Subject: New toy for next year: spaceman robot

Hello,

We sell battery toys through supermarkets and toy chains and want a bump-and-go toy robot for children from three years up. It is a spaceman in a white suit, with purple arms and ear fins, a dark visor and lights on its chest. It runs about on hard indoor floors by itself. When it meets a wall or a chair leg, it has to find another way without help. It should make a siren sound and flash while it runs. We expect to sell 100,000 a year.

Our shelf box takes a toy up to 225 mm tall, 125 mm wide and 110 mm deep with its arms hanging. With cells it should weigh no more than 320 g.

It should move at 0.15 to 0.25 m/s. The supply is 3 V from two household cells of a size sold everywhere, and the drive may take 1.2 W in normal running. One set should last two hours. A parent changes the cells without tools, but a single pull must not open the compartment. A jammed drive or cells put in the wrong way round must do no harm.

Children will turn the arms and ears, and these should stay where they are set. The right fist takes our existing accessories, which have a 5 mm square stem and weigh up to 10 g.

The toy must pass the pull test of ISO 8124-1. That means 70 N for ten seconds at a shoulder, an ear and the head, and sideways at a fist.

We are aiming at a works cost below 5 US dollars without cells. How and where it is made is up to you.

Regards,
Product manager, toys

The designer's answer:

**What the brief asks of the mechanism**

The hard case is the wall. The toy must stop pushing, turn and leave, at a works cost of 5 dollars. The other cases are the 70 N pulls, a jammed drive, and an arm held level with 10 g in its fist.

**Getting away from a wall with one motor**

| Drive | At the brief's limits | Verdict |
|---|---|---|
| Walking legs | 0.15 m/s in 15 mm steps is 10 steps a second | too fast for a toy's legs |
| Two motors, bump switches, control chip | steers well, but adds a motor, a gear train and sensors | loses on cost |
| One motor, driven wheels in a free-swivelling turret | the obstacle itself does the steering | chosen |

An upright shaft drives the wheel axle through a pinion and crown, 10:12, inside the turret. Axle and turret share the shaft's torque as a differential. In free running the grip of both wheels holds the turret on course, and the body trails behind.

At a wall, shaft torque T loads the harder-worked tyre with the drive force and the swivel force together. The wheels have a radius of 8 mm and stand 22 mm apart: T × (1.2/16 + 1/22) = 0.12 T. I take 0.8 N of grip per tyre, to be tested. The tyre then slips at T = 6.6 mN m, a push of 1.2 × 6.6 / 8 = 1.0 N, and the turret swings round. At 320 g the grip is about 0.9 N and T about 7.5 mN m.

**Motor and gears**

A size 130 motor gives 0.7 mN m at 9,400 rpm. The stages to the shaft are 24:8, 35:10 and 32:10, or 33.6:1.

- Speed: 9,400 / (33.6 × 1.2) = 233 rpm, and × π × 16 mm this is 0.195 m/s.
- Shaft torque: 0.7 × 33.6 × 0.62 = 14.6 mN m, twice the need at the mass limit. The efficiency of 0.62 is assumed.

A worm would save gears. At an efficiency of about 0.3 it gives 0.7 × 33.6 × 0.3 = 7.1 mN m at this speed, which leaves no reserve at 320 g.

The motor lies level in the legs, 39.5 mm above the floor, and its pinion drives a crown gear. The compound gears run on 2 mm steel pins. Every mesh pairs nylon with acetal and takes silicone grease. Moulded holes serve as bearings, which saves bushes.

**Turret and rear wheels**

The turret is 35 mm across, in a well with about 1 mm of room all round. Its hub is 10.5 mm long on the 2 mm shaft, so 0.1 mm of play tilts the rim by under 0.2 mm. A steel washer between hub and chassis carries the weight.

The rear axle stands 44 mm behind the drive axle. One of its wheels is fast and one loose, so the toy can turn without scrubbing them.

**Which cells**

Running takes 0.4 A for the motor and about 0.1 A for sound and lamps, so two hours need 1 Ah.

| Cells | Result |
|---|---|
| AAA | below 1 Ah at this drain |
| AA | alkaline: about 1.5 Ah down to 0.8 V a cell, 46 g a pair |
| C | about 140 g a pair; the toy goes from 285 to 379 g |

Two AA cells stand side by side in the back, above the gearbox. The bay's roof carries a springy bridge and its floor two dimpled plates. A shelf stops a thrown cell before it overbends the bridge. The door has a tab, a hook and a barbed rocker: press the rocker, then slide the door up.

**A seam that holds arms, ears and head**

Left and right shells would put a seam through the face and leave the arms needing fasteners. Front and rear shells part on the shoulders' axis and close round the neck, so flanged pegs and the neck's collar are trapped without extra pieces.

- Shoulder: the peg's 17 mm flange sits behind a 12.6 mm hole in a 2 mm wall. A straight pull puts 70 N / 57 mm² = 1.2 MPa in the groove.
- Ear: a straight pull puts 70 N / 19 mm², about 4 MPa, in the groove. A pull at the fin's tip also bends the peg: borne by it alone, 70 N × 19 mm / 22 mm³ = 60 MPa, too much for ABS. What the ear's rim takes off must be worked out, or the peg thickened.
- Neck: 70 N / 138 mm² = 0.5 MPa.
- Fist, sideways: 70 N × 65 mm = 4.6 N m. The arm's collar bears on the chest while the flange pulls from inside. I estimate 23 MPa in the groove. Hub ribs as thin as the arm's 1.3 mm walls would see 35 MPa; they are 2 mm thick, which gives 35 × 1.3 / 2 = 23 MPa. ABS bears about 40 MPa for ten seconds. The groove's 0.4 mm corner radius about doubles the 23 MPa locally, and the 1.4 mm groove has little room for a larger one, so the peg must be thickened.

Plain moulded pegs would scatter too much in friction, so each carries an O-ring. The shoulder's 1 mm cord is squeezed to 0.8 mm. I expect about 80 mN m of hold. A level arm asks 11: 10 g at 65 mm is 6.4, and the arm's own weight is the rest.

The right fist's opening is 5.2 mm square, and a 5 mm stem would drop out of it when the arm is turned up. Behind it two moulded blades, 0.8 mm thick and 4.8 mm apart, pinch the stem. It bends each by 0.1 mm, 3.6 mm from the root: 3 × 2,200 MPa × 0.15 mm⁴ / (3.6 mm)³ × 0.1 mm = 2.1 N. At a friction of 0.3 they hold 2 × 0.3 × 2.1 = 1.3 N, and 10 g weigh 0.1 N.

**Wiring**

From the cells, current runs through a resettable 0.75 A fuse and the slide switch to a board in the chest. Motor and sound hang there in parallel. A transistor is to block reversed cells from the sound circuit; the motor only runs backwards. The board is to carry the chest lamps; the model shows only its sockets yet. The head's leads pass through the hollow neck. Rear shell, chassis and head each end in a keyed plug, so each can be tested alone. The supply leads are long enough for the shells to lie side by side.

**Pieces at 100,000 a year**

| Pieces | Material | Process and what it asks |
|---|---|---|
| Body shells, door, helmet, arms, ears, knob | ABS | injection moulding; drafted faces, ribs instead of thick walls, slides round the grooved pegs |
| Chassis, gearbox cover, turret and its cover | ABS | injection moulding; opened from above and below |
| Lenses, visor | PS | injection moulding; polished cavities, gates in hidden rims |
| Motor pinion, middle gear, axle crown | PA6 | injection moulding; gates clear of the teeth |
| Crown gear, shaft gear, shaft pinion, wheels | acetal | injection moulding; gates clear of teeth and treads |
| Tyres | natural rubber | moulded, stretched on |
| Upright shaft, rear axle | steel C10C | cold heading; collar and head upset from 2 mm wire |
| Gear pins, drive axle | steel C10C | cut from 2 mm wire |
| Cell contacts | steel DC01, spring steel | stamping |
| Board | FR4 | etched and soldered |

Motor, capacitor, switch, fuse, loudspeaker, visor lamp, O-rings, washer, sockets, plugs and 13 equal tapping screws are bought.

**Assembly and service**

1. Hold turret and washer in the chassis, pass the shaft with its gear down through them, and press on the pinion from below.
2. Lay in the axle and screw on the turret's cover. Add gears, motor, gearbox cover and rear axle.
3. Close the head over its ears with one screw. Cement the arm halves.
4. Fit lenses, board, chassis and head in the front shell. Push in three plugs, lay in the arms, and close the rear shell with six screws.

The same six screws open the toy for repair.

**Check against the brief**

| Target | Verdict |
|---|---|
| 225 × 125 × 110 mm | met: 200 × 112 × 98 mm |
| 320 g | to be tested; estimate 285 g |
| 0.15 to 0.25 m/s | to be tested; 0.195 m/s at rated motor load, just under 0.25 at the motor's no-load 12,000 rpm, less as the cells run down |
| 3 V, 1.2 W drive | 3 V met, two cells in series; power to be measured, as the motor's rated load leaves no margin: 0.4 A × 3 V = 1.2 W |
| Two hours | to be tested |
| Leaves obstacles | to be tested; torque is twice the need |
| Siren and flashing lights | loudspeaker and visor lamp provided; sound circuit and chest lamps still to be drawn; to be tested |
| Cells without tools, no single pull | no tools: met, press, then slide; the catch's hold against a hard pull is to be tested |
| Jam, reversed cells | transistor still to be drawn; a blocked motor draws 1.4 A, too near the fuse's trip at 1.3 A when cells are worn: choose a lower trip, or show that the motor stands the heat; to be tested |
| Arms and ears stay put | to be tested |
| 5 mm stem, 10 g | to be tested with the accessories; the blades hold about 1.3 N, the need is 0.1 N |
| 70 N pulls | to be tested on first shots; stresses in pegs and neck are low in a straight pull, the fist and the ear's fin are the hard cases: the shoulder's peg must first be thickened, and the ear's worked out or thickened |
| 5 dollars | still to be costed; one motor, no sensors, moulded gears and bearings serve it |

These weak spots remain. Arms, ears, fist socket and knob must pass their tests before release; the others I accept:

- The hub's ribs have a reserve of 40 / 23 = 1.7 in the fist pull, where 1.3 mm ribs would have 1.1. This is an estimate, and a snapped arm can leave a child with sharp edges. Ribs thicker than the walls may cost sink marks on the arm.
- The grooves in the shoulder's and ear's pegs may see more than 40 MPa when fist or fin is pulled. The shoulder's peg must be thickened, and the ear's too unless its rim proves to take off enough.
- The turret's sump clears the floor by only 1.45 mm, so rugs will stop the toy.
- It may leave a wall at a shallow angle and touch it again.
- The fist grips only a stem that is thicker than 4.8 mm and reaches at least 5 mm in. It must be tried with the accessories, also for wear of the blades.
- The switch knob is held behind its slot by 0.85 mm a side and needs its own pull test, as a child could swallow it. Its neck is 3.6 mm thick for this reason: 4.6 mm would leave 0.35 mm a side. But the thinner neck is hollow and may snap when pulled sideways: gripped 3.8 mm above its plate, it bears 40 MPa × 4.2 mm³ / 3.8 mm = 44 N, short of 70 N. So the neck must change: solid, it needs 70 N × 3.8 mm / 40 MPa = 6.7 mm³, or over 4.1 mm, with a wider plate. The test must pull it that way too.

design.py (build123d, millimetres) builds the pieces and their assembly, and ends with product, the parts list, where each made piece names the folder of its shop programs. Its other words: bodies: what moves as one, the first standing still; joins: how the copies of a body hold; joints: a tree, each at 0 in the pose drawn; holds_by: the pair that keeps a setting, or hand, or load; flexible: thin and springy; stops: copies that meet at the end of a range; couples: gears, screws, belts and cables; followers: pushed along until they touch; rolls: how it runs on the floor; cables: drawn only; order: each copy with the way it comes from, and how far; show: about six seconds of the product at work; along: threaded on before the wire is fixed; pushed: stays until it is moved on; yearly: how many are made in a year; spec: the ratings, loads, sizes and flows of such a product; drives: what moves each axis; tools: tool points with their payload. Part 1 of 3:

FILE: design.py
"""Bump-and-go toy robot: moulded shells round a one-motor gearbox and a swivelling drive turret."""

import functools
import math

from build123d import *


# Every half shell is drawn as it lies in its mould: X across, Y up, Z out from the seam.
# An outline is a list of (across, height), a profile a list of (depth from the seam, height).
DRAFT = 1.3
RIB_DRAFT = 0.7
LEAST_DRAFT = 0.55
WALL = 1.5
PAST = 5  # how far a block runs on behind the seam before it is trimmed
PLAY = 0.2
LEAD_IN = 0.3
LIP, LIP_W, LIP_PLAY = 1.2, 0.9, 0.15  # the stepped seam of the chest

# Tapping screws 2.6 x 8
SCREW_D, SCREW_L, SCREW_HEAD_D, SCREW_HEAD_H = 2.6, 8, 4.9, 2.1
PILOT_D, CLEAR_D, BOSS_D, WELL_D = 2.1, 2.9, 5.6, 5.4
SPIGOT_D, SPIGOT_H = 4.2, 1  # each boss on a seam enters its mate

# Arms and ears turn on flanged pegs in the seams. The screws close each seam on an O-ring, 11 x 1 at a shoulder and 6.5 x 1 at an ear,
# and squeeze it by a fifth or more: a shoulder holds some 80 mN m, where a level arm with 10 g in its fist asks 11
PEG_WALL, PEG_END_PLAY, PEG_FLARE, RING_CORD, RING_GROOVE, RING_GROOVE_R = 2, 0.3, 22, 1, 1.4, 0.4
ARM_PEG_D, ARM_FLANGE_D, ARM_FLANGE_T, ARM_CORE_D, ARM_HUB_D, ARM_RING_BORE = 12.6, 17, 2.4, 7, 10.6, 11
EAR_PEG_D, EAR_FLANGE_D, EAR_FLANGE_T, EAR_CORE_D, EAR_RING_BORE = 8, 12, 1.8, 4.4, 6.5
GUSSET_OFF, GUSSET_L, GUSSET_TIE = 9.7, 32, 24
GUSSET_X, GUSSET_T = (30, 24.5), (1.35, 2)  # inner edge and thickness, at the seam and at the root

# Body
SOLE = 2.6
LEG_FLANK = ((39.3, SOLE), (33, 58))  # (half width, height) at two places on the seam
WAIST_FLANK = ((32.3, 55), (32.3, 90))
RIB_FLANK = ((32, 84), (33.9, 106))
CHEST_FLANK = ((36.2, 100), (36.2, 135))
CHEST_TOP, CHEST_BOTTOM = 135.4, 99.5
CHEST_FRONT = [(0, CHEST_TOP), (21.5, 135), (33, 123.7), (33, 109.4), (28.5, 100), (0, CHEST_BOTTOM)]
CHEST_REAR = [(0, CHEST_TOP), (20.8, 135), (30.4, 124), (30.4, 103.5), (27.5, 100), (0, CHEST_BOTTOM)]
CHEST_BEVEL = 2.7
WAIST_FRONT, WAIST_REAR = 26, 23.3
WAIST_RIBS = [(96.6, 35.2, 3.8), (89.5, 34, 2.6)]  # height, half width, how far it stands before the waist
WAIST_RIB_H = 5.6
HOOP_X, HOOP_W, HOOP_TOP, HOOP_BEND = 30.6, 9.5, 143.4, 14
HOOP_FRONT, HOOP_REAR = 29.5, 28.2
STRIP_W = 10.8
STRIP = [(19, 134.9), (23.2, 134.8), (34.2, 124.2), (34.2, 109), (32, 98), (31.5, 84), (19, 84)]
COLLAR_BAR = [(24.6, 134.8), (26.3, 129.8), (5, 124.2), (5, 129.8)]
LENS_D, LENS_Z, LENS_XS = 10.4, 116.8, (13.8, 27)
CHEST_VENT = [(10.5, 108.6), (30, 108.6), (26.4, 101.6), (14.8, 101.6)]
PANEL_SINK = 0.4
BELT_HALF = 33.3
BELT = [(0, 86.4), (WAIST_FRONT, 86), (30, 81.6), (30, 75), (0, 74.5)]
BELT_WING = [(32.6, 81.6), (32.3, 78), (16.2, 73.6), (11, 68), (6, 68), (6, 81.6)]
BELT_APRON = [(32, 76), (16.2, 71.6), (12, 65.5), (0, 65.5), (0, 76)]
BELT_DENT = [(23, 80.2), (13.8, 80.2), (17, 76.6)]
BUCKLE = [(7.6, 88.3, 25), (7.3, 88, 31.8), (7.1, 84, 34.4), (11, 77.2, 34.4), (7.2, 71, 34.4), (8.6, 71, 25), (13.2, 77.2, 25)]
BUCKLE_TONGUE = [(7.2, 71.2, 34.2), (5.2, 66, 38.6), (6, 62.6, 36.5), (8.4, 71.6, 25), (6.9, 62, 25)]
LEG = [(0, 75.6), (23, 75.1), (42, 58), (43.5, 27.5), (0, 26.8)]
THIGH_ARROW = [(0, 0), (2.7, -3.2), (1.3, -3.2), (2.8, -5.8), (1.4, -5.8), (2.9, -8.4), (0, -8.4)]
THIGH_ARROW_TOP = 70
KNEE_X = 20.4
KNEE_BASE = [(8.4, 62.4, 35), (12.3, 54, 35), (12.2, 53, 41.8), (7.6, 39.5, 42.4), (7.6, 39.2, 35)]
KNEE_FACE = [(7.6, 60.6, 44.6), (11.6, 53.8, 44.6), (6.6, 41, 44.6)]
KNEE_DENT = [(0, 59.4), (6.9, 59.4), (10.2, 53.8), (5.6, 44), (3.3, 54.4), (0, 54.4)]
SHIN_PLATE = [(6.9, 41), (5, 28.4)]
ANKLE_DEPTH, ANKLE_STUD_D, ANKLE_STUD_Z, ANKLE_STUD_XS = 41, 3.6, 20.3, (5.4, 30.4)
ANKLE_PANEL = [(7.8, 18.6), (27.6, 18.6), (27.6, 25.5), (7.8, 25.5)]
TOE = [(0, 18.4), (56.5, 17.2), (56.5, -5), (0, -5)]
TOE_R = 6.5
ANKLE = [(0, 36), (ANKLE_DEPTH, 36), (ANKLE_DEPTH, -5), (0, -5)]
CALF = [(0, 66), (WAIST_REAR, 66), (WAIST_REAR, -5), (0, -5)]
HEEL_UPPER = [(0, 25), (36.4, 24.4), (36.4, -5), (0, -5)]
HEEL_LOWER = [(0, 18.6), (41.6, 17.8), (41.6, -5), (0, -5)]
HEEL_ROLL_R, HEEL_ROLL_Z, HEEL_ROLL_XS = 4.3, 19.3, (1.2, 33.4)
SIDE_BEADS = [(59.5, 32.7, 1.5), (33, 35.3, 1.3)]  # height, half width, radius
BACK_SOCKET_AT, BACK_SOCKET_W = (-28.4, 113.6), 5.4
NECK_SCREW, NECK_SCREW_SEAT = (21, 139.3), 2.6
HIP_SCREW, HIP_JOINT, HIP_SCREW_SEAT, HIP_WELL_D = (25.6, 59.5), 20, -18, 6.6
ANKLE_SCREW, ANKLE_SCREW_SEAT = (41.8, 14.5), 2.5

# Battery bay for two AA cells, IEC R6: 14.5 x 50.5 at most
CELL_D, CELL_L, CELL_X, CELL_Y = 14.3, 50.3, 8.4, 23.8
BAY_HALF, BAY_FLOOR, BAY_TOP, BAY_BACK, BAY_RIM, BAY_WALL = 17.2, 59.8, 122.4, 16, 32, 1.25
BAY_SILL, BAY_CHIN, BAY_LIP_TOP, BAY_LIP_DEPTH = 58, 55, 84.7, 36.2
LATCH_HALF, LATCH_NUB_TOP, LATCH_NUB_DEPTH, LATCH_WINDOW_TOP = 3.2, 126.4, 29.8, 128.9
CELL_MARK_W, CELL_MARK_L, CELL_MARK_NUB, CELL_MARK_Z, CELL_MARK_SINK = 8, 24, 2, 86, 0.25
DOOR_T, DOOR_TAB_HALF, DOOR_NECK_HALF, DOOR_LIFT, DOOR_BARB = 1.5, 5, 7.5, 1.8, 0.8
ROCKER_HALF, ROCKER_PIVOT, ROCKER_TAIL, ROCKER_SLIT, TORSION_BAR_W, TORSION_BAR_L = 3.2, 48, 14, 1.2, 2, 6
# Each dimple stands 0.9 above the ribs beside it; a cell's minus end may lie 0.5 deep.
CONTACT_T, CONTACT_W, CONTACT_L, CONTACT_CORNER, CONTACT_DIMPLE, DIMPLE_D = 0.61, 14.2, 14.4, 0.7, 2.3, 2.5
CONTACT_TAB_W, CONTACT_TAB_L, CONTACT_EYE_D, TAB_FOLD = 4, 7, 1.6, 45
BRIDGE_T, BRIDGE_L, BRIDGE_TONGUE_W, BRIDGE_R, BRIDGE_BEND, BRIDGE_TANG, BRIDGE_BARB = 0.25, 11.6, 6, 3.4, 155, 3.5, 0.35
NOSE_R, NOSE_BEND, NOSE_TIP, NOSE_CORNER = 1.5, 70, 1.5, 1.2  # the end of each tongue is rolled in, away from fingers
BRIDGE_OPEN = 25  # so many degrees the free tongues stand wider: 2.5 mm on the cell drawn, 1.4 on the shortest
# The stop over the cells limits the tongues' travel; it steps down by the least height of a plus cap, IEC R6
STOP_GAP, STOP_STEP, STOP_DEPTH, STOP_RIB_T, STOP_RIB_OFF = 1, 1, 3.5, 1, 2.5
CONTACT_SLOT, LEDGE_H, LEDGE_HALF, LEDGE_STEM, LEDGE_END = 0.7, 1.2, 2.8, 1.1, 30.6
FUSE_D, FUSE_T, FUSE_LEAD_D, FUSE_PITCH, FUSE_LEADS = 6.9, 3, 0.5, 5.1, (7.5, 6.5)
FORK_Z, FORK_L, FORK_H, FORK_GAP = 72, 4, 3.6, 1.1  # the fork behind the bay that holds the leads

# Switch
SWITCH_Z, SWITCH_HOUSING_DEPTH, SWITCH_FACE = 31, 28.7, 21.1
SWITCH_HOUSING = [(0, 36.6), (14.8, 36.6), (14.8, 33.4), (17.6, 30.4), (14, 22), (0, 22)]
SWITCH_ARROW = [(8.8, 34), (14.4, 30.6), (8.8, 27.6)]
SWITCH_SLOT_L, SWITCH_SLOT_DEEP, SWITCH_GROOVE_W, SWITCH_GROOVE_DEEP, KNOB_D = 15, 4, 1.6, 0.6, 3.6
KNOB_PLATE_L, KNOB_PLATE_W, KNOB_PLATE_T = 7.8, 5.7, 1.2
SWITCH_POCKET, CRUSH_RIB_D, CRUSH, BUTTRESS_X, BUTTRESS_T = 3.6, 1.2, 0.05, 3, 1.1
SWITCH_L, SWITCH_W, SWITCH_H, SWITCH_TRAVEL, SWITCH_PIN_PITCH = 12.7, 6.9, 8, 4, 4.7
LEVER_L, LEVER_W, LEVER_H = 4, 3, 4

# Helmet: heights from the centre of its ball
HEAD_Z, HELMET_R = 166, 29
HELMET_FRONT_SINK, HELMET_REAR_SINK = 0.4, 3  # each ball's centre lies so far behind its seam
NECK_R = 15.5
NECK_SPIGOT_R, NECK_FLANGE_R, NECK_KEY_W = 12, 14.5, 3
VISOR_HALF_W, VISOR_HALF_H, VISOR_END_R, VISOR_Y, VISOR_RIM_W, VISOR_RIM_H = 24.4, 12.3, 10.3, 5.8, 2.8, 1.6
VISOR_TABS = [(3.8, 10, 10, 24), (10, 18, -12, 0)]
MOUTH_BASE = [(2.4, 2.6, 22), (4.4, 1.4, 22), (8.9, -11, 17), (7.4, -20, 14)]
MOUTH_FACE = [(2, 2, 28.6), (3.9, 0.8, 29), (4.9, -3, 31.6), (7.3, -10.8, 31.6), (6.2, -16.6, 30.4), (6.5, -19.4, 27)]
MOUTH_SLOTS = [(0, -9.4, 12.6), (3.7, -10.5, 9), (-3.7, -10.5, 9)]  # across, height, length
MOUTH_SLOT_W, MOUTH_SLOT_FLOOR = 1.8, 28.4
CHEEK = [(13, -9.6), (22.5, -7.8), (26.6, -3.4), (29.9, 0.6), (30.1, -8.5), (28.6, -13.6), (21, -16), (13, -16)]
CHEEK_R, CHEEK_SINK = 32.7, 2.4
CREST_TOP = 34
CREST_FLANK = ((5.7, 25), (3.7, CREST_TOP))
CREST_FRONT = [(0, CREST_TOP), (17.8, 33.7), (21, 22), (0, 18)]
CREST_REAR = [(0, CREST_TOP), (8.8, 31.4), (14.4, 28.3), (17.4, 19), (0, 18)]
CREST_DENT = [(2.5, 31.3), (3.4, 25.2)]
BROW = [(5.6, 30.3, -2), (9.6, 25.6, -2), (9.6, 18, -2), (5.6, 29.8, 8), (5.9, 24.8, 21), (6.5, 21.6, 25), (8.2, 18.6, 24.4), (9.4, 19, 20), (9.4, 24.8, 11)]
CREST_SCREW_Y, CREST_WELL_D, CREST_SCREW_SEAT = 22, 6.4, 2.4
BAND = [(0, 9), (11.3, 9), (26, 10.6), (30, 10.6), (30, -4), (25, -4.4), (14, 1.8), (11.3, 2.6), (0, 2.6)]
BAND_R, BAND_DEPTH = 31, 27.2
BAND_CLASP = [(9.6, 8.5, 27.5), (9.6, 3, 27.5), (12.4, 9.2, 22), (12.4, 2.2, 22)]
NAPE = [(6.9, 3, 26.6), (6.9, -9.2, 26.6), (10.2, 3, 22), (10.2, -10.4, 21)]
SOUND_HOLE_D = 2.5
SOUND_HOLES = [(4, -7.3), (-4, -7.3), (0, -13), (5.8, -13), (-5.8, -13), (0, -17.5), (7.2, -17.5), (-7.2, -17.5)]
EAR_Y, EAR_FACE, EAR_BOSS_R, EAR_R, EAR_KNOB_R, EAR_H = 4, 30, 11, 10.4, 3.5, 6.6
EAR_FIN = [(0, 6, 0.3), (6.4, 6, 0.5), (6.4, 6, 2.6), (0, 6, 3.7), (0, 19.3, 0.3), (2.1, 18.8, 0.4), (2.1, 18.8, 2.3), (0, 19.3, 2.6)]
EAR_LEAN_LEFT, EAR_LEAN_RIGHT = 29, 59
SPEAKER_D, SPEAKER_H, SPEAKER_RIM, SPEAKER_RIM_H, SPEAKER_TRAY, SPEAKER_FLOOR, SPEAKER_CUP, SPEAKER_VENT = 28, 5, 2, 0.6, 2.6, 22, 13.5, 2.2
SPEAKER_Y, SPEAKER_SEAT = -9.4, 9.5
LAMP_Y, LAMP_SEAT, LAMP_FLANGE_D = 11.6, 3, 5.8

# Arms: across is backward, heights from the shoulder's axis
SHOULDER_Z, ARM_X, ARM_WALL = 116, 45, 1.3
DRUM_R, DRUM_OUT, DRUM_IN, DRUM_FLUTES = 15.6, 8.4, 6.9, 16
CAP_R, CAP_H, CAP_STUD_R, CAP_STUDS, CAP_STUD_BALL, CAP_STUD_H = 10.6, 10.3, 7, 5, 1.4, 0.7
COLLAR_R, COLLAR_H = 13.6, 8.6
UPPER_ARM_LEAN, UPPER_ARM_DEPTH, UPPER_ARM_HALF, ARM_RIB_PITCH, ARM_RIB_FIRST, ARM_RIBS = 10, 20, 6.6, 4.6, 13.6, 4
FOREARM = [(16.5, -28.6), (-9, -60.4), (-24.5, -52.6), (-7.4, -31.8)]
FOREARM_HALF, FOREARM_PANEL_HALF = 7.6, 5
FIST = [(-3, -49.5), (-15, -69.5), (-22, -74), (-32, -74), (-36.3, -67.3), (-35, -60), (-16, -47.2)]
FIST_ROOF = [(-PAST, -42), (4.8, -42), (5.4, -54), (7.9, -60.4), (4.8, -77), (-PAST, -77)]
FIST_SOCKET_W, FIST_SOCKET_AT, FIST_SOCKET_LEAN = 5.2, (-31, -57.3), 34
FIST_BLADE = [(2.7, -2.6), (2.35, -3.6), (2.35, -7.1), (3.25, -7.1), (3.25, -2.6)]  # from the middle of the socket's mouth
ARM_DOWELS = [(0, 9.8), (1, -38), (-23, -65.5)]
DOWEL_D, HUB_RIB_T, HUB_RIB_ANGLE, UPPER_ARM_WALL = 2, 2, 32, 1.7

# Drive
# With all play taken up, the spur stages keep a contact ratio of 1.1 or more.
MODULE, MIDDLE_MODULE, LAST_MODULE, PRESSURE_ANGLE, BACKLASH = 0.5, 0.6, 0.7, 20, 0.05
MOTOR_PINION = (8, MODULE, 0.4, 0.7)  # teeth, module, profile shift and addendum in modules
CROWN_PINION = (10, MODULE, 0.35, 0.9)
MIDDLE_WHEEL = (35, MODULE, -0.35, 1)
MIDDLE_PINION = (10, MIDDLE_MODULE, 0.35, 0.9)
SHAFT_WHEEL = (32, MIDDLE_MODULE, -0.35, 1)
SHAFT_PINION = (10, LAST_MODULE, 0.3, 0.8)
MOTOR_CROWN_TEETH, AXLE_CROWN_TEETH = 24, 12
MOTOR_CROWN_TOOTH = [(5.8, 0.48, 0.17), (6.9, 0.68, 0.11)]  # radius, half width at the root and at the tip
AXLE_CROWN_TOOTH = [(4.25, 0.82, 0.2), (5.1, 1.08, 0.12)]
MOTOR_CROWN_TOOTH_H, AXLE_CROWN_TOOTH_H, CROWN_DISC_T, ROOT_GAP = 0.95, 1.3, 1.2, 0.15
# Every pressed gear or wheel stops on the floor of its bore, on a collar or on its neighbour.
# Its seat on the shaft is knurled, which raises it by about 0.06; it is drawn plain
WIRE_D, WIRE_CHAMFER, PIN_BORE, PRESS_BORE, RUN_BORE, SEAT_BORE, LOOSE_BORE = 2, 0.25, 1.98, 1.94, 2.1, 2.16, 2.25
HUB_D, BORE_FLOOR, SLEEVE_D = 5.2, 1, 3.6
# Motor of size 130: a can of 20.1 x 15.1 x 25, with a boss of 6.15 at the shaft and one of 10 on the end bell
MOTOR_D, MOTOR_FLATS, MOTOR_L, MOTOR_CAP, MOTOR_TABS, MOTOR_SHAFT_L = 20.1, 15.1, 25, 5, 3, 9
MOTOR_BOSS_D, MOTOR_BOSS_H, MOTOR_BELL_D, MOTOR_BELL_H = 6.15, 1.6, 10, 2.3
MOTOR_TAB_X, MOTOR_STAND_OFF, MOTOR_PINION_L = 6.6, 13, 5
TURRET_Y, TURRET_D, TURRET_TOP, TURRET_WALL = -16, 35, 18.2, 1.2
TURRET_HUB_BOTTOM, TURRET_RIB_X, TURRET_RIB_T, TURRET_SCREW_Y, TURRET_SCREW_SEAT = 15, 7, 1.5, 11, 5.6
THRUST_Z, THRUST_BORE, THRUST_D, THRUST_T = 25.5, 2.2, 5, 0.3  # washer ISO 7089 M2
WELL_BORE, WELL_ROOF, TOWER_D, CHASSIS_WALL = 37, 19.2, 8.6, 1.3
DRIVE_AXLE_Z, DRIVE_AXLE_L, DRIVE_WHEEL_X, WHEEL_W, TYRE_T = 8, 28, 11, 4, 2
WHEEL_FLANGE_T, TYRE_STRETCH, TREAD_EDGE = 0.9, 0.55, 0.6
REAR_AXLE_Y, REAR_AXLE_Z, REAR_WHEELS_OVER, AXLE_HEAD_D, AXLE_HEAD_H = 28, 7, 67, 3.4, 0.8
PLATE_Z, PLATE_CHAMFER, RAIL_X, GUIDE_H = 4.6, 0.3, 34.2, 0.4
MIDDLE_ANGLE, CROWN_ANGLE, GEAR_SEAT, GEAR_FACE, PINION_FACE = -52, 9, 30, 2.2, 2.9
PIN_L, PIN_Z, SHAFT_L, SHAFT_Z = 18, 25, 33, 10.5
CASE_WALL, CASE_CORNER, COVER_LUG_T, CASE_PILOT = 1.2, 2.2, 1.6, 9
CASE_SCREWS = [(-16.2, 0), (3, 16.2)]

# Sound and flasher board
BOARD_L, BOARD_W, BOARD_T, BOARD_Z, BOARD_DEPTH = 62, 22, 1.2, 113, 21
BOARD_SCREW, BOARD_CORNER, BOARD_NOTCH = (20.4, 106), 1.5, (25.5, -5)
# Keyed top-entry sockets on its back, JST PH of 2 mm pitch: the middle of each, and its pins
SOCKETS = {"supply": (-11, 2), "head": (0, 4), "motor": (11, 2)}
SOCKET_Y, SOCKET_PITCH, SOCKET_PIN_D, SOCKET_HOLE_D, SOCKET_TAIL = -7.6, 2, 0.65, 0.75, 3.4
SOCKET_END, SOCKET_ROW, SOCKET_W, SOCKET_H, SOCKET_WALL, SOCKET_FLOOR, SOCKET_KEY_W, PLUGGED_H = 1.95, 1.7, 4.5, 6, 0.5, 1.2, 1.2, 8


def tan(angle):
    return math.tan(math.radians(angle))


def polar(radius, angle):
    return radius * math.cos(math.radians(angle)), radius * math.sin(math.radians(angle))


def pitch_radius(gear):
    return gear[0] * gear[1] / 2


def tip_radius(gear):
    return pitch_radius(gear) + gear[1] * (gear[2] + gear[3])


# Sizes that follow from the others
MIDDLE_AT = polar(pitch_radius(SHAFT_WHEEL) + pitch_radius(MIDDLE_PINION), MIDDLE_ANGLE)
CROWN_AT = tuple(a + b for a, b in zip(MIDDLE_AT, polar(pitch_radius(MIDDLE_WHEEL) + pitch_radius(CROWN_PINION), CROWN_ANGLE)))
CROWN_SEAT = GEAR_SEAT + PINION_FACE - PLAY
MOTOR_Z = CROWN_SEAT + PINION_FACE + CROWN_DISC_T + ROOT_GAP + tip_radius(MOTOR_PINION)
MOTOR_FACE = CROWN_AT[1] + MOTOR_STAND_OFF
CASE_CEILING = MOTOR_Z + MOTOR_FLATS / 2 + 0.1
GEAR_TOP = MOTOR_Z - 0.8
SHAFT_GEAR_Z = GEAR_SEAT + 0.3
TOWER_TOP = SHAFT_GEAR_Z - AXLE_HEAD_H
AXLE_CROWN_X = tip_radius(SHAFT_PINION) + PLAY
TREAD_X = DRIVE_WHEEL_X - WHEEL_W / 2
WHEEL_HUB_IN = WHEEL_FLANGE_T + PLAY
REAR_AXLE_L = REAR_WHEELS_OVER + PLAY + AXLE_HEAD_H
PLATE_TOP = PLATE_Z + CHASSIS_WALL
RATIO = MOTOR_CROWN_TEETH / MOTOR_PINION[0] * MIDDLE_WHEEL[0] / CROWN_PINION[0] * SHAFT_WHEEL[0] / MIDDLE_PINION[0]
CONTACT_BACK = CELL_Y - BAY_BACK - 0.75
CONTACT_EYE = CONTACT_BACK + CONTACT_TAB_L - 1.6
TAB_ROOT = CELL_Y - BAY_BACK + BAY_WALL - 0.3
TAB_BEND_L = math.radians(TAB_FOLD) * 1.5 * CONTACT_T
TAB_FOLDED = Pos(0, -TAB_ROOT, 2 * CONTACT_T) * Rot(-TAB_FOLD, 0, 0) * Pos(0, TAB_ROOT + TAB_BEND_L, -2 * CONTACT_T)
CONTACT_Z = BAY_FLOOR - (CELL_Y - BAY_BACK) * tan(RIB_DRAFT)  # contacts and bridge lie on the bay's drafted floor and roof
CELL_Z = CONTACT_Z + CONTACT_T + CONTACT_DIMPLE
STOP_Z = CELL_Z + CELL_L + STOP_GAP
BRIDGE_Z = BAY_TOP - 0.2
BRIDGE_REACH = BRIDGE_Z + (CELL_Y - BAY_BACK) * tan(RIB_DRAFT) - CELL_Z - CELL_L
BRIDGE_TONGUE_L = (BRIDGE_REACH - BRIDGE_R - NOSE_R - 2 * BRIDGE_T + polar(BRIDGE_R - NOSE_R, BRIDGE_BEND)[0]) / polar(1, BRIDGE_BEND)[1]
UP = Align.CENTER, Align.CENTER, Align.MIN
DOWN = Align.CENTER, Align.CENTER, Align.MAX


# ---------------------------------------------------------------- sketches and drafted features


def both(half):
    """The whole of a symmetric outline, from its right half."""
    return [*half, *[(-x, y) for x, y in reversed(half) if x]]


def flipped(points):
    return [(-x, *rest) for x, *rest in points]


def shifted(points, across=0, up=0):
    return [(x + across, y + up, *rest) for x, y, *rest in points]


def box_outline(x0, x1, y0, y1):
    return [(x0, y0), (x1, y0), (x1, y1), (x0, y1)]


def inward(points, by):
    """The outline, running anticlockwise, with each side moved inward."""
    if sum(a[0] * b[1] - b[0] * a[1] for a, b in zip(points, points[1:] + points[:1])) < 0:
        points = points[::-1]
    moved = []
    for before, here, after in zip(points[-1:] + points[:-1], points, points[1:] + points[:1]):
        a, b = (Vector(here) - Vector(before)).normalized(), (Vector(after) - Vector(here)).normalized()
        reach = by / (1 + a.dot(b))
        moved.append((here[0] - (a.Y + b.Y) * reach, here[1] + (a.X + b.X) * reach))
    return moved


def outline(points, plane=Plane.XY, corner=0, inset=0):
    with BuildSketch(plane) as sketch:
        Polygon(*inward(points, inset), align=None)
        if corner - inset > 0.6:
            fillet(sketch.vertices(), corner - inset)
    return sketch.sketch


def pad(points, low, high, taper=DRAFT, corner=0, edge=0, inset=0):
    """An outline drawn at Z = low and raised or sunk to Z = high, narrowing on its way."""
    with BuildPart() as raised:
        extrude(outline(points, corner=corner, inset=inset), abs(high - low), taper=taper)
        if edge:
            fillet(raised.faces().sort_by(Axis.Z)[-1].edges(), edge)
        if high < low:
            mirror(about=Plane.XY, mode=Mode.REPLACE)
    return Pos(0, 0, low) * raised.part


def post(at, diameter, low, high, taper=RIB_DRAFT):
    """A round boss or core pin that has its diameter at Z = low and narrows toward Z = high."""
    length = abs(high - low)
    seat = Plane((*at, low), z_dir=(0, 0, high - low))
    return Solid.make_cone(diameter / 2, diameter / 2 - length * tan(taper), length, seat) if taper else Solid.make_cylinder(diameter / 2, length, seat)


def turned(points, axis=Axis.Z, corner=0):
    """A solid of revolution about Z, or about Y, from (radius, height) points."""
    with BuildPart() as solid:
        revolve(outline(points, Plane.XZ if axis == Axis.Z else Plane.XY, corner), axis)
    return solid.part


def run_on(profile):
    """A profile with its first and last line continued behind the seam."""
    behind = [(-PAST, a[1] + (a[1] - b[1]) * (PAST + a[0]) / (b[0] - a[0])) for a, b in (profile[:2], profile[:-3:-1])]
    return [behind[0], *profile[1:-1], behind[1]]


def bar(profile, inset=0):
    """A profile drawn right across."""
    with BuildPart() as drawn:
        extrude(outline(profile, Plane.ZY, inset=inset), 60, both=True)
    return drawn.part


def flank_plane(flank, inset=0, side=1, draft=DRAFT):
    (low_x, low_y), (high_x, high_y) = flank
    return Plane((side * (low_x - inset), low_y, 0), z_dir=(side, (low_x - high_x) / (high_y - low_y), tan(draft)))


def block(profile, flank, inset=0, edge=0, inner=None, draft=DRAFT):
    """A profile between two drafted flanks, with its edges rounded. With inner, the second flank stands at that X."""
    with BuildPart() as solid:
        add(bar(run_on(profile), inset))
        split(bisect_by=flank_plane(flank, inset, 1, draft), keep=Keep.BOTTOM)
        split(bisect_by=flank_plane(flank if inner is None else ((-inner, 0), (-inner, 1)), inset, -1, draft), keep=Keep.BOTTOM)
        if edge - inset > 0.2:
            fillet([e for e in solid.edges() if e.bounding_box().max.Z > 0 and e.bounding_box().max.Y > min(0, flank[0][1])], edge - inset)
    return solid.part


def gem(half, across=0, edge=0):
    """A faceted boss, symmetric about X = across, from the corners of its right half."""
    with BuildPart() as solid:
        ConvexPolyhedron(shifted(half + flipped(half), across))
        if edge:
            fillet(solid.edges(), edge)
    return solid.part


def relief(points, profile, height, low, taper=2):
    """An outline that stands so high on the surface of a profile."""
    return pad(points, low, max(depth for depth, _ in profile) + height + 1, taper) & bar(run_on(profile), -height)


def roll(half_width, depth, thick, corner):
    """A drafted, round-edged rib that runs level round a half shell, at Y = 0."""
    plan = both([(half_width + PAST * tan(DRAFT), -PAST), (half_width - depth * tan(DRAFT), depth)])
    with BuildPart() as rib:
        with BuildSketch(Plane.XZ) as sketch:
            Polygon(*inward(plan, 0), align=None)
            fillet(sketch.vertices().group_by(Axis.Y)[-1], corner)
        extrude(amount=thick / 2, both=True)
        fillet([e for e in rib.edges() if e.bounding_box().size.Y < 0.01 and e.bounding_box().max.Z > 0], thick / 2 - 0.1)
    return rib.part


def keyhole(at, diameter, toward, reach, length, edge):
    """An outside screw boss along Z, with the web that ties it to the wall."""
    with BuildPart() as boss:
        with BuildSketch(Location(at, toward)):
            with Locations((reach / 2, 0)):
                SlotCenterToCenter(reach, diameter)
        extrude(amount=length, taper=DRAFT)
        fillet(boss.faces().sort_by(Axis.Z)[-1].edges(), edge)
    return boss.part


def spigot_socket(at):
    return post(at, SPIGOT_D + PLAY, -1, SPIGOT_H)


def peg(hole, ring_bore, flange_d, flange_t):
    """The flanged peg of an arm or ear, along Z from the outer face of the wall that it turns in"""
    radius, groove, under = (hole - PLAY) / 2, (PEG_WALL - RING_GROOVE) / 2, PEG_WALL + PEG_END_PLAY
    with BuildPart() as solid:
        with BuildSketch(Plane.XZ) as section:
            Polygon((0, -0.5), (radius, -0.5), (radius, groove), (ring_bore / 2, groove), (ring_bore / 2, PEG_WALL - groove), (radius, PEG_WALL - groove), (radius, under),
                    (flange_d / 2, under + 0.1), (flange_d / 2 - 0.1, under + flange_t), (0, under + flange_t + 0.2), align=None)
            fillet(section.vertices().group_by(Axis.X)[1], RING_GROOVE_R)
        revolve(axis=Axis.Z)
    return solid.part


def peg_holes(diameter, face, height):
    """Half of each peg's hole, flared at the seam so that it closes over the ring and doesn't nip it"""
    across, deep = polar(diameter / 2, PEG_FLARE)
    with BuildPart() as holes:
        with BuildSketch(Plane.YZ.offset(face), Plane.YZ.offset(-face)):
            with Locations((height, 0)):
                Circle(diameter / 2)
                Polygon(*both([(across + 2 * deep * tan(PEG_FLARE), -deep), (across, deep)]), align=None)
        extrude(amount=4, both=True)
    return holes.solids()


def pair(at):
    return [at, (-at[0], at[1])]


# ---------------------------------------------------------------- body

SOLE_PLANE = Plane((0, SOLE, 0), z_dir=(0, 1, -tan(RIB_DRAFT)))


def hoop(depth, inset):
    """The pipe that arches over one shoulder."""
    profile = [(0, HOOP_TOP), (depth, HOOP_TOP - depth * tan(RIB_DRAFT)), (depth, 116), (0, 116)]
    with BuildPart() as pipe:
        add(block(profile, ((HOOP_W / 2, 0), (HOOP_W / 2, 1)), inset, draft=RIB_DRAFT))
        fillet(pipe.edges().filter_by(Axis.X).group_by(Axis.Z)[-1].sort_by(Axis.Y)[-1], HOOP_BEND - inset)
        fillet([e for e in pipe.edges() if abs(e.center().X) > 1 and e.center().Z > 0 and e.center().Y > 120], HOOP_W / 2 - 0.5 - inset)
    return pipe.part


def thicker_top(profile, inset):
    return shifted(profile[:2], up=-inset * (PEG_WALL / WALL - 1)) + profile[2:]


def chest(profile, bevel, inset):
    """Its flanks and top, which bear arms and head, are thicker than the other walls."""
    with BuildPart() as box:
        add(block(thicker_top(profile, inset), shifted(CHEST_FLANK, -inset * (PEG_WALL / WALL - 1)), inset))
        if bevel:
            chamfer([e for e in box.edges() if abs(e.center().X) > 20 and e.center().Z > 25 and e.center().Y < profile[2][1] - 3], bevel - inset / 2)
        if not inset:
            fillet([e for e in box.edges() if e.bounding_box().max.Z > 0], 0.9 if bevel else 1.4)
    return box.part


def waist(depth, inset):
    """The trunk between hips and chest; its two ribs are cored from behind, and solid along the flanks."""
    with BuildPart() as trunk:
        add(block([(0, 91), (depth, 91), (depth, 55), (0, 55)], WAIST_FLANK, inset, 2.5))
        add(block([(0, 107), (depth + 3, 107), (depth - 0.6, 83), (0, 83)], RIB_FLANK, inset, 2.5))
        for height, half_width, proud in WAIST_RIBS:
            with Locations((0, height)):
                if inset:
                    add(pad(box_outline(3.5 - half_width, half_width - 3.5, -WAIST_RIB_H / 2, WAIST_RIB_H / 2), depth - 2, depth + proud - inset, 3, inset=inset))
                else:
                    add(roll(half_width, depth + proud, WAIST_RIB_H, 3.6))
    return trunk.part


def heel(profile, inset, first, big, small):
    """One heel block: its outer edge along one axis gets the big radius, the loop that ends it the small one."""
    with BuildPart() as solid:
        add(block(profile, LEG_FLANK, inset, inner=-0.9))
        along = [e for e in solid.edges() if abs((e % 0.5).dot(first.direction)) > 0.9]
        ends = ShapeList(along).sort_by(Axis.Y if first == Axis.Z else Axis.Z)[-2:].sort_by(Axis.X)
        fillet(ends[1], big - inset)
        if not inset:
            fillet(solid.edges().sort_by_distance(ends[0].center())[0], 2.6)
            fillet(solid.faces().sort_by(first)[-1].edges().filter_by(lambda e: e.bounding_box().max.Z > 0), small)
    return solid.part


def behind_groove(profile, depth, inset):
    """The room that joins the two legs behind the groove between them."""
    half = depth + inset + 7
    return block(profile, ((half, 0), (half, 1)), inset + depth)


@functools.cache
def front_skin(inset=0):
    """The front half of the body as one solid; with an inset, the room inside it."""
    with BuildPart() as skin:
        add(block(LEG, LEG_FLANK, inset, 1.6, inner=-1.05))
        add(block(ANKLE, LEG_FLANK, inset, 2.6, inner=-1.2))
        add(block(TOE, LEG_FLANK, inset, TOE_R, inner=-1.8))
        if inset:
            add([behind_groove(LEG, 1.1, inset), behind_groove(ANKLE, 1, inset), behind_groove(TOE, 3.8, inset)])
            add(pad(shifted(both([(5.6, 58.4), (9, 53.6), (5, 43)]), KNEE_X), 34, KNEE_FACE[0][2] - inset, 3))
        else:
            add(gem(KNEE_BASE + KNEE_FACE, KNEE_X))
            add(relief(shifted(both(SHIN_PLATE), KNEE_X), LEG, 0.7, 41))
            add(relief(shifted(both(THIGH_ARROW), KNEE_X, THIGH_ARROW_TOP), LEG, 0.6, 27, 1))
            add(relief(BELT_APRON, LEG, 1.0, 22, DRAFT))
            add(pad(BELT_WING, 26, BELT[2][0] + 0.9, 3))
            add(relief(COLLAR_BAR, CHEST_FRONT, 0.8, 20))
            add([post((x, ANKLE_STUD_Z), ANKLE_STUD_D, ANKLE_DEPTH - 0.5, ANKLE_DEPTH + 1, 10) for x in ANKLE_STUD_XS])
            add(keyhole(NECK_SCREW, 7, -90, 3, 8, 2))
            add(keyhole(ANKLE_SCREW, 7, 180, 3, 12, 2))
        add(Pos(HOOP_X, 0) * hoop(HOOP_FRONT, inset))
        split(bisect_by=Plane.YZ)
        mirror(about=Plane.YZ)
        add(chest(CHEST_FRONT, CHEST_BEVEL, inset))
        add(waist(WAIST_FRONT, inset))
        add(block(BELT, ((BELT_HALF, 0), (BELT_HALF, 1)), inset, 1.2))
        add(bar(thicker_top(STRIP, inset), inset) & pad(box_outline(-STRIP_W / 2 - 0.3, STRIP_W / 2 + 0.3, 70, 150), 15, 40, inset=inset))
        if inset:
            add(pad(both([(5.4, 83), (8.6, 77.2), (5.4, 72)]), 22, BUCKLE[2][2] - inset, 3))
            add(pad(both([(26, 78.6), (15.2, 75.6), (10, 70)]), 22, BELT[2][0] - inset - 0.1))
            add(gem([(4.9, 73, 21), (4.5, 64.2, 21), (4, 71.5, 32), (3.2, 66, 36.2), (3.6, 64.6, 35)]))
        else:
            add([gem(BUCKLE), gem(BUCKLE_TONGUE)])
        split(bisect_by=SOLE_PLANE)
        split(bisect_by=Plane.XY.offset(-1 if inset else 0))
    return skin.part


@functools.cache
def rear_skin(inset=0):
    """The rear half of the body as one solid; with an inset, the room inside it."""
    with BuildPart() as skin:
        add(block(CALF, LEG_FLANK, inset, 2.5, inner=-0.9))
        add(heel(HEEL_UPPER, inset, Axis.Z, 4.5, 1))
        add(heel(HEEL_LOWER, inset, Axis.Y, 5.5, 1.6))
        if inset:
            add([behind_groove(CALF, 1.1, inset), behind_groove(HEEL_UPPER, 1.6, inset), behind_groove(HEEL_LOWER, 2.2, inset)])
            add(pad(box_outline(4, HEEL_ROLL_XS[1] - 1.2 - inset, HEEL_ROLL_Z - 8, HEEL_ROLL_Z + 3 - inset), 30, HEEL_UPPER[1][0] + 2.6 - inset))
        else:
            with Locations(Location((0, HEEL_ROLL_Z, HEEL_UPPER[1][0] - 0.3), (0, 90, 0))):
                add(heel_roll())
            add(keyhole(NECK_SCREW, 7.6, -90, 3, 5.2, 0.5))
            add(keyhole(ANKLE_SCREW, 8.6, 180, 2.4, 7, 0.7))
            for height, half_width, radius in SIDE_BEADS:
                add(Solid.make_cone(radius + 0.3, radius - 0.3, WAIST_REAR - 1, Plane((half_width, height, -0.5), z_dir=(-tan(DRAFT), 0, 1))))
        add(Pos(HOOP_X, 0) * hoop(HOOP_REAR, inset))
        split(bisect_by=Plane.YZ)
        mirror(about=Plane.YZ)
        add(chest(CHEST_REAR, 0, inset))
        add(waist(WAIST_REAR, inset))
        add(block([(0, 86.4), (WAIST_REAR + 0.6, 86), (WAIST_REAR + 0.6, 78.6), (0, 78.1)], ((BELT_HALF, 0), (BELT_HALF, 1)), inset, 1.2))
        if not inset:
            add(pad(both(SWITCH_HOUSING), WAIST_REAR - 1.3, SWITCH_HOUSING_DEPTH, 3, edge=0.7))
            add([pad(arrow, SWITCH_HOUSING_DEPTH - 0.2, SWITCH_HOUSING_DEPTH + 0.6, 10) for arrow in (SWITCH_ARROW, flipped(SWITCH_ARROW))])
            add(pad(box_outline(-19.6, 19.6, BAY_CHIN + 0.4, BAY_TOP + 2.1), WAIST_REAR - 1, BAY_RIM, RIB_DRAFT))
            add(pad(box_outline(-20.3, 20.3, BAY_CHIN, BAY_LIP_TOP), WAIST_REAR - 1.2, BAY_LIP_DEPTH, RIB_DRAFT, 1.4, 0.6))
            add(pad(box_outline(-3, 3, BAY_TOP + 1, LATCH_NUB_TOP), LATCH_NUB_DEPTH - 1.5, BAY_RIM - 0.1))
        split(bisect_by=SOLE_PLANE)
        split(bisect_by=Plane.XY.offset(-1 if inset else 0))
    return skin.part


def heel_roll():
    with BuildPart() as pipe:
        with Locations((0, 0, HEEL_ROLL_XS[0])):
            Cylinder(HEEL_ROLL_R, HEEL_ROLL_XS[1] - HEEL_ROLL_XS[0], align=UP)
        fillet(pipe.edges().filter_by(GeomType.CIRCLE), 3.4)
    return pipe.part


def seam_strips(inside, outside, low, high):
    """The stepped seam along the chest's flanks; inside and outside count from the wall's inner face."""
    face = CHEST_FLANK[0][0] - PEG_WALL
    strip = box_outline(face - inside, face + outside, 104 - inside, 130 + inside)
    return [pad(points, low, high, 0) for points in (strip, flipped(strip))]


def body_notches():
    """Half of each hole that the seam closes round the neck and the shoulder pegs."""
    neck_hole = Solid.make_cylinder(NECK_SPIGOT_R + 0.1, 8, Plane((0, CHEST_TOP - 4, 0), z_dir=(0, 1, 0)))
    key_way = pad(box_outline(-NECK_KEY_W / 2 - 0.15, NECK_KEY_W / 2 + 0.15, CHEST_TOP - 4, CHEST_TOP + 4), NECK_SPIGOT_R - 1, NECK_FLANGE_R - 0.3)
    return [neck_hole, key_way, *peg_holes(ARM_PEG_D, CHEST_FLANK[0][0], SHOULDER_Z)]


def plan(points):
    """An outline of (across, depth) drawn up and down."""
    with BuildPart() as drawn:
        extrude(outline(points, Plane.XZ), 5, both=True)
    return drawn.part


def shoulder_gussets():
    """Above and below each arm's flange they tie the chest's flank to its front or back"""
    sections = list(zip(GUSSET_X, GUSSET_T, (0, GUSSET_L)))
    with BuildPart() as gussets:
        with Locations((0, SHOULDER_Z + GUSSET_OFF), (0, SHOULDER_Z - GUSSET_OFF)):
            ConvexPolyhedron([(x, s * thick / 2, z) for inner, thick, z in sections for x in (inner, CHEST_FLANK[0][0]) for s in (1, -1)], align=None)
        with Locations((0, SHOULDER_Z - GUSSET_OFF)):  # a rib across the chest joins the lower two; it is lower in the middle, under the sockets' pins
            rib = zip((0, SOCKETS["motor"][0] + 2, BOARD_SCREW[0], GUSSET_X[0]), (GUSSET_TIE, GUSSET_TIE, BOARD_DEPTH + 0.5, BOARD_DEPTH + 0.5))
            add(pad(box_outline(-1, GUSSET_X[0] + 1, -GUSSET_T[1] / 2, GUSSET_T[1] / 2), GUSSET_L, BOARD_DEPTH, LEAST_DRAFT) & plan([*rib, (GUSSET_X[0], GUSSET_L), (0, GUSSET_L)]))
        mirror(about=Plane.YZ)
    return gussets.solids()


def chassis_lugs(depth):
    """The jaws in a toe or heel that take the edge of the chassis plate; their mouths are flared."""
    root, mouth = depth - WALL + 0.3, depth - WALL - 2
    jaws = [box_outline(x - 8, x + 8, *heights) for x in (KNEE_X, -KNEE_X) for heights in ((0, PLATE_Z - 0.1), (PLATE_TOP + 0.1, PLATE_TOP + 2))]
    return [pad(jaw, root, mouth, 1) for jaw in jaws] + [pad(jaw, mouth, mouth - 1, 25, inset=(root - mouth) * tan(1)) for jaw in jaws]


def chassis_rails():
    """A groove along each side of the front shell, which leads the chassis plate to the toe and holds it level"""
    rails = [box_outline(RAIL_X - 0.5, LEG_FLANK[0][0], *heights) for heights in ((0, PLATE_Z - 0.1), (PLATE_TOP + 0.1, PLATE_TOP + 2.2))]
    return [pad(points, TOE[1][0] - WALL + 0.3, 0, LEAST_DRAFT) for rail in rails for points in (rail, flipped(rail))]


def front_pilots():
    return [post(at, PILOT_D + 0.1, -2, depth, LEAST_DRAFT) for screw, depth in ((NECK_SCREW, 7), (ANKLE_SCREW, 9)) for at in pair(screw)]


def make_front_shell():
    with BuildPart() as room:
        add(front_skin(WALL))
        for x, y in pair(HIP_SCREW):
            add(post((x, y), BOSS_D + 0.5, 44, HIP_JOINT), mode=Mode.SUBTRACT)
            add(pad(box_outline(x, x * 1.3, y - 0.9, y + 0.9), 44, HIP_JOINT + 1, 0.6), mode=Mode.SUBTRACT)
        add([post(at, BOSS_D + 0.2, 32, BOARD_DEPTH) for at in pair(BOARD_SCREW)], mode=Mode.SUBTRACT)
        add([*chassis_lugs(TOE[1][0]), *chassis_rails(), *shoulder_gussets()], mode=Mode.SUBTRACT)
    with BuildPart() as shell:
        add(front_skin())
        add(room.part, mode=Mode.SUBTRACT)
        add(seam_strips(0, LIP_W, 0, -LIP))
        add([post(at, SPIGOT_D, 0, -SPIGOT_H) for at in pair(NECK_SCREW) + pair(ANKLE_SCREW)])
        add(body_notches() + front_pilots(), mode=Mode.SUBTRACT)
        add([post(at, PILOT_D, HIP_JOINT - 1, HIP_JOINT + 9, LEAST_DRAFT) for at in pair(HIP_SCREW)], mode=Mode.SUBTRACT)
        add([post(at, PILOT_D, BOARD_DEPTH - 1, BOARD_DEPTH + 7.6, 0) for at in pair(BOARD_SCREW)], mode=Mode.SUBTRACT)
        add([post((s * x, LENS_Z), LENS_D + 0.2, 30, 34, 0) for x in LENS_XS for s in (1, -1)], mode=Mode.SUBTRACT)
        for dent, depth, deep in ((shifted(both(KNEE_DENT), KNEE_X), KNEE_FACE[0][2], PANEL_SINK), (ANKLE_PANEL, ANKLE_DEPTH, PANEL_SINK), (BELT_DENT, BELT[2][0] + 0.9, 0.8)):
            add([pad(points, depth + 0.1, depth - deep, 3) for points in (dent, flipped(dent))], mode=Mode.SUBTRACT)
        add([pad(vent, CHEST_FRONT[3][0], WAIST_FRONT) - bar(run_on(CHEST_FRONT), PANEL_SINK) for vent in (CHEST_VENT, flipped(CHEST_VENT))], mode=Mode.SUBTRACT)
    return shell.part


def bay_box(grow, floor):
    """The bay's outside, within the body."""
    return pad(box_outline(-BAY_HALF - grow, BAY_HALF + grow, floor, BAY_TOP + grow), BAY_RIM, BAY_BACK - grow, RIB_DRAFT)


def cell_stop():
    """A ribbed shelf on the bay's back wall. A cell that is pushed or thrown upward lands on it, and the bridge slides in over its ribs"""
    with BuildPart() as stop:
        with BuildSketch(Plane.XY.offset(BAY_BACK)):
            for side, under in ((1, STOP_Z), (-1, STOP_Z - STOP_STEP)):
                rib = box_outline(-STOP_RIB_T / 2, STOP_RIB_T / 2, under, BRIDGE_Z - CONTACT_SLOT)
                add(outline(box_outline(-side * BAY_WALL / 2, side * (BAY_HALF + BAY_WALL), under, under + BAY_WALL)))
                add([outline(shifted(rib, side * CELL_X + s * STOP_RIB_OFF)) for s in (1, -1)])
        extrude(amount=STOP_DEPTH, taper=RIB_DRAFT)
    return stop.part


def bay_pocket():
    """The room for the cells, with the T-ribs that hold the contacts and the step that takes the door."""
    ceiling = BAY_TOP - 0.2
    with BuildPart() as pocket:
        add(pad(box_outline(-BAY_HALF, BAY_HALF, BAY_FLOOR - 0.2, BAY_TOP), BAY_RIM + 0.1, BAY_BACK, RIB_DRAFT))
        add(pad(box_outline(-18.2, 18.2, BAY_SILL, BAY_LIP_TOP + 2), BAY_LIP_DEPTH + 0.2, BAY_RIM, RIB_DRAFT))
        tee = both([(LEDGE_STEM, -1), (LEDGE_STEM, CONTACT_SLOT), (LEDGE_HALF, CONTACT_SLOT), (LEDGE_HALF, CONTACT_SLOT + LEDGE_H)])
        add([pad(shifted(tee, x, BAY_FLOOR), BAY_BACK - 0.1, LEDGE_END, LEAST_DRAFT) for x in (-2 * CELL_X, 0, 2 * CELL_X)], mode=Mode.SUBTRACT)
        add([pad([(x + u, ceiling - v) for u, v in tee], BAY_BACK - 0.1, BAY_BACK + BRIDGE_L, LEAST_DRAFT) for x in (-2 * CELL_X, 2 * CELL_X)], mode=Mode.SUBTRACT)
        add(cell_stop(), mode=Mode.SUBTRACT)
        half = (CONTACT_TAB_W + PLAY) / 2
        slots = [box_outline(x - half, x + half, BAY_FLOOR, BAY_FLOOR + CONTACT_SLOT) for x in (CELL_X, -CELL_X)] + [box_outline(-half, half, ceiling - BRIDGE_T - 0.15, ceiling)]
        add([pad(slot, BAY_BACK + 0.1, BAY_BACK - BAY_WALL - 0.1, 0) for slot in slots])
        end = CELL_MARK_L / 2
        mark = both([(CELL_MARK_W / 2, -end), (CELL_MARK_W / 2, end), (CELL_MARK_W / 6, end), (CELL_MARK_W / 6, end + CELL_MARK_NUB)])
        with Locations(Location((-CELL_X, CELL_MARK_Z)), Location((CELL_X, CELL_MARK_Z), 180)):  # sunk outlines show which way up each cell stands
            add(pad(mark, BAY_BACK + 0.1, BAY_BACK - CELL_MARK_SINK, 3))
    return pocket.part

def rear_passages():
    """What is opened from inside: the door's slot and window, the room for the switch knob, and the seam's step and sockets."""
    under_floor = pad(box_outline(-17, 17, BAY_SILL - 1.6, BAY_SILL + 0.3), WAIST_REAR - 4, BAY_RIM - 1.6, LEAST_DRAFT)
    tab_slot = pad(box_outline(-DOOR_TAB_HALF - 0.4, DOOR_TAB_HALF + 0.4, BAY_SILL - 1.45, BAY_SILL + 0.15), BAY_RIM - 2, BAY_RIM + DOOR_T + 0.25, LEAST_DRAFT)
    window = pad(box_outline(-LATCH_HALF - 0.1, LATCH_HALF + 0.1, BAY_TOP + 2.2, LATCH_WINDOW_TOP), 21, LATCH_NUB_DEPTH, RIB_DRAFT)
    half_l, half_w = (KNOB_PLATE_L + SWITCH_TRAVEL) / 2 + PLAY, KNOB_PLATE_W / 2 + PLAY + 0.05
    knob_room = pad(box_outline(-half_l, half_l, SWITCH_Z - half_w, SWITCH_Z + half_w), SWITCH_FACE - 0.5, SWITCH_HOUSING_DEPTH - WALL, LEAST_DRAFT)
    hollow = box_outline(SWITCH_SLOT_L / 2 + WALL, SWITCH_HOUSING[-2][0] - 1, SWITCH_Z - 4.5, SWITCH_Z + 3.5)
    hollows = [pad(points, SWITCH_FACE - 1, SWITCH_HOUSING_DEPTH - WALL) for points in (hollow, flipped(hollow))]
    return [under_floor, tab_slot, window, knob_room, *hollows, *seam_strips(0.3, LIP_W + LIP_PLAY, -1, LIP + PLAY), *map(spigot_socket, pair(NECK_SCREW) + pair(ANKLE_SCREW))]


def switch_pocket():
    """Walled all round; six crush ribs grip the switch, and two buttresses of the chassis stand behind it"""
    half_l, half_w, mouth, off = SWITCH_L / 2, SWITCH_W / 2, SWITCH_FACE - SWITCH_POCKET, CRUSH_RIB_D / 2 - CRUSH
    ribs = [*pair((half_l + off, 0)), *pair((BUTTRESS_X, half_w + off)), *pair((BUTTRESS_X, -half_w - off))]
    with BuildPart() as pocket:
        seat = box_outline(-half_l - 0.15, half_l + 0.15, -half_w - 0.15, half_w + 0.15)
        add([pad(seat, mouth, SWITCH_FACE, LEAST_DRAFT), pad(seat, mouth, mouth + 2 * LEAD_IN, 30, inset=-LEAD_IN)])
        add([post(at, CRUSH_RIB_D, SWITCH_FACE, mouth + 2 * LEAD_IN) for at in ribs], mode=Mode.SUBTRACT)
    return Pos(0, SWITCH_Z) * pocket.part


def switch_groove():
    """The groove between the legs, run on over the top and the back of the switch's housing."""
    top, low, face = SWITCH_HOUSING[0][1], SWITCH_HOUSING[-1][1], SWITCH_HOUSING_DEPTH
    start, end = WAIST_REAR - 1.3, face + 1
    vee = [(SWITCH_GROOVE_W / 2, 0.05), (-SWITCH_GROOVE_W / 2, 0.05), (0, -SWITCH_GROOVE_DEEP)]
    with BuildPart() as groove:
        ConvexPolyhedron([(x, top - (z - start) * tan(3) + out, z) for z in (WAIST_REAR - 1, end) for x, out in vee], align=None)
        ConvexPolyhedron([(x, y, face + out) for y in (top, low + 1) for x, out in vee], align=None)
    return groove.part


def hip_tube(at, grow):
    return post(at, HIP_WELL_D + 2 * grow, WAIST_REAR, -HIP_JOINT + (1.3 - grow) * 1.5, 0.6)


def back_socket(grow):
    x, y = BACK_SOCKET_AT
    half = BACK_SOCKET_W / 2 + grow
    return pad(box_outline(x - half, x + half, y - half, y + half), CHEST_REAR[2][0] + 0.1, CHEST_REAR[2][0] - 5 - grow)


def make_rear_shell():
    with BuildPart() as room:
        add(rear_skin(WALL))
        add([bay_box(BAY_WALL, BAY_SILL + 0.1), back_socket(1.4)], mode=Mode.SUBTRACT)
        add([pad(box_outline(x, x * 1.3, y - 3, y + 3), WAIST_REAR, LIP + 0.4, 0.6) for x, y in pair(HIP_SCREW)], mode=Mode.SUBTRACT)
        add(pad(box_outline(-SWITCH_L / 2 - WALL, SWITCH_L / 2 + WALL, SWITCH_Z - 5, SWITCH_Z + 5), WAIST_REAR, SWITCH_FACE - SWITCH_POCKET, RIB_DRAFT), mode=Mode.SUBTRACT)
        add([*chassis_lugs(HEEL_LOWER[1][0]), *shoulder_gussets()], mode=Mode.SUBTRACT)
        prong = box_outline(FORK_GAP / 2, FORK_GAP / 2 + 1.2, FORK_Z - FORK_L / 2, FORK_Z + FORK_L / 2)
        add([pad(points, BAY_BACK - 1, BAY_BACK - BAY_WALL - FORK_H, LEAST_DRAFT) for points in (prong, flipped(prong))], mode=Mode.SUBTRACT)
    with BuildPart() as shell:
        add(rear_skin())
        add(room.part, mode=Mode.SUBTRACT)
        add([hip_tube(at, 1.3) & pad(box_outline(-40, 40, 50, 70), -30, WAIST_REAR - 1, 0) for at in pair(HIP_SCREW)])
        add([bay_pocket(), back_socket(0), switch_pocket(), switch_groove(), *rear_passages(), *body_notches()], mode=Mode.SUBTRACT)
        slot = box_outline(-SWITCH_SLOT_L / 2, SWITCH_SLOT_L / 2, SWITCH_Z - KNOB_D / 2 - PLAY, SWITCH_Z + KNOB_D / 2 + PLAY)
        add(pad(slot, SWITCH_HOUSING_DEPTH + 0.1, SWITCH_HOUSING_DEPTH - SWITCH_SLOT_DEEP, LEAST_DRAFT), mode=Mode.SUBTRACT)
        for at, seat, top, well in ((NECK_SCREW, NECK_SCREW_SEAT, 8, WELL_D), (ANKLE_SCREW, ANKLE_SCREW_SEAT, 8, WELL_D), (HIP_SCREW, HIP_SCREW_SEAT, WAIST_REAR + 1, HIP_WELL_D)):
            add([post(p, well, top, seat, 0.6) for p in pair(at)], mode=Mode.SUBTRACT)
            add([post(p, CLEAR_D, seat + 0.5, seat - 3, 0) for p in pair(at)], mode=Mode.SUBTRACT)
    return shell.part


def door_window():
    return pad(box_outline(-LATCH_HALF, LATCH_HALF, BAY_TOP + 2.3 - BAY_SILL, LATCH_WINDOW_TOP - BAY_SILL), DOOR_T + 1, LATCH_NUB_DEPTH - BAY_RIM - 0.15, 0)


def make_door():
    """Slides down: its tab enters the sill, its hook drops behind the nub, and the square barb of a rocker clicks under the bay's roof.
    A press of 2 N on the rocker's ribbed tail lifts the barb out, and the door slides up"""
    top, roof, shoulder, arm = BAY_TOP + 2 - BAY_SILL, BAY_TOP - BAY_SILL, BAY_LIP_TOP + 0.6 - BAY_SILL, LATCH_WINDOW_TOP - BAY_SILL
    hook = LATCH_NUB_DEPTH - BAY_RIM - 0.15
    with BuildPart() as door:
        plate = [(DOOR_NECK_HALF, arm + 1.5), (DOOR_NECK_HALF, top), (19.3, top), (19.3, shoulder), (17.9, shoulder), (17.9, 0.1), (DOOR_TAB_HALF, 0.1), (DOOR_TAB_HALF, -1.2)]
        add(pad(both(plate), 0, DOOR_T, edge=0.4))
        with BuildSketch(Plane.ZY):
            Polygon((0.5, arm), (0.5, arm + 1.4), (hook - 1.6, arm + 1.3), (hook - 1.6, LATCH_NUB_TOP - BAY_SILL - 0.8), (hook - 0.5, LATCH_NUB_TOP - BAY_SILL - 1.3), (hook, LATCH_NUB_TOP - BAY_SILL - 1.3), (hook, arm), align=None)
        extrude(amount=LATCH_HALF - 0.4, both=True)
        add(door_window(), mode=Mode.SUBTRACT)
        bar_side, bar_end = TORSION_BAR_W / 2, ROCKER_HALF + TORSION_BAR_L
        for way, end in ((1, roof - PLAY - ROCKER_PIVOT), (-1, ROCKER_TAIL)):
            slit = [(ROCKER_HALF + ROCKER_SLIT, end + ROCKER_SLIT), (ROCKER_HALF + ROCKER_SLIT, bar_side + ROCKER_SLIT), (bar_end, bar_side + ROCKER_SLIT), (bar_end, bar_side), (ROCKER_HALF, bar_side), (ROCKER_HALF, end)]
            add(pad(both([(x, ROCKER_PIVOT + way * y) for x, y in slit]), -1, DOOR_T + 1, 0), mode=Mode.SUBTRACT)
        with BuildSketch(Plane.ZY):
            Polygon((0.3, roof - PLAY), (-DOOR_BARB, roof - PLAY), (-DOOR_BARB, roof - 0.6), (0, roof - 2), (0.3, roof - 2), align=None)
        extrude(amount=ROCKER_HALF, both=True)
        add([pad(box_outline(-8, 8, y, y + 1.2), DOOR_T - 0.1, DOOR_T + 0.6, 15) for y in (12, 15, 18, 21)])
        add([pad(box_outline(-2.6, 2.6, y, y + 1.2), DOOR_T - 0.1, DOOR_T + 0.6, 15) for y in (ROCKER_PIVOT - ROCKER_TAIL + k for k in (0.5, 3, 5.5))])
        add(pad(box_outline(-0.5, 0.5, 12, 30), 0.1, -5, RIB_DRAFT))  # keeps each cell over its contacts
    return door.part
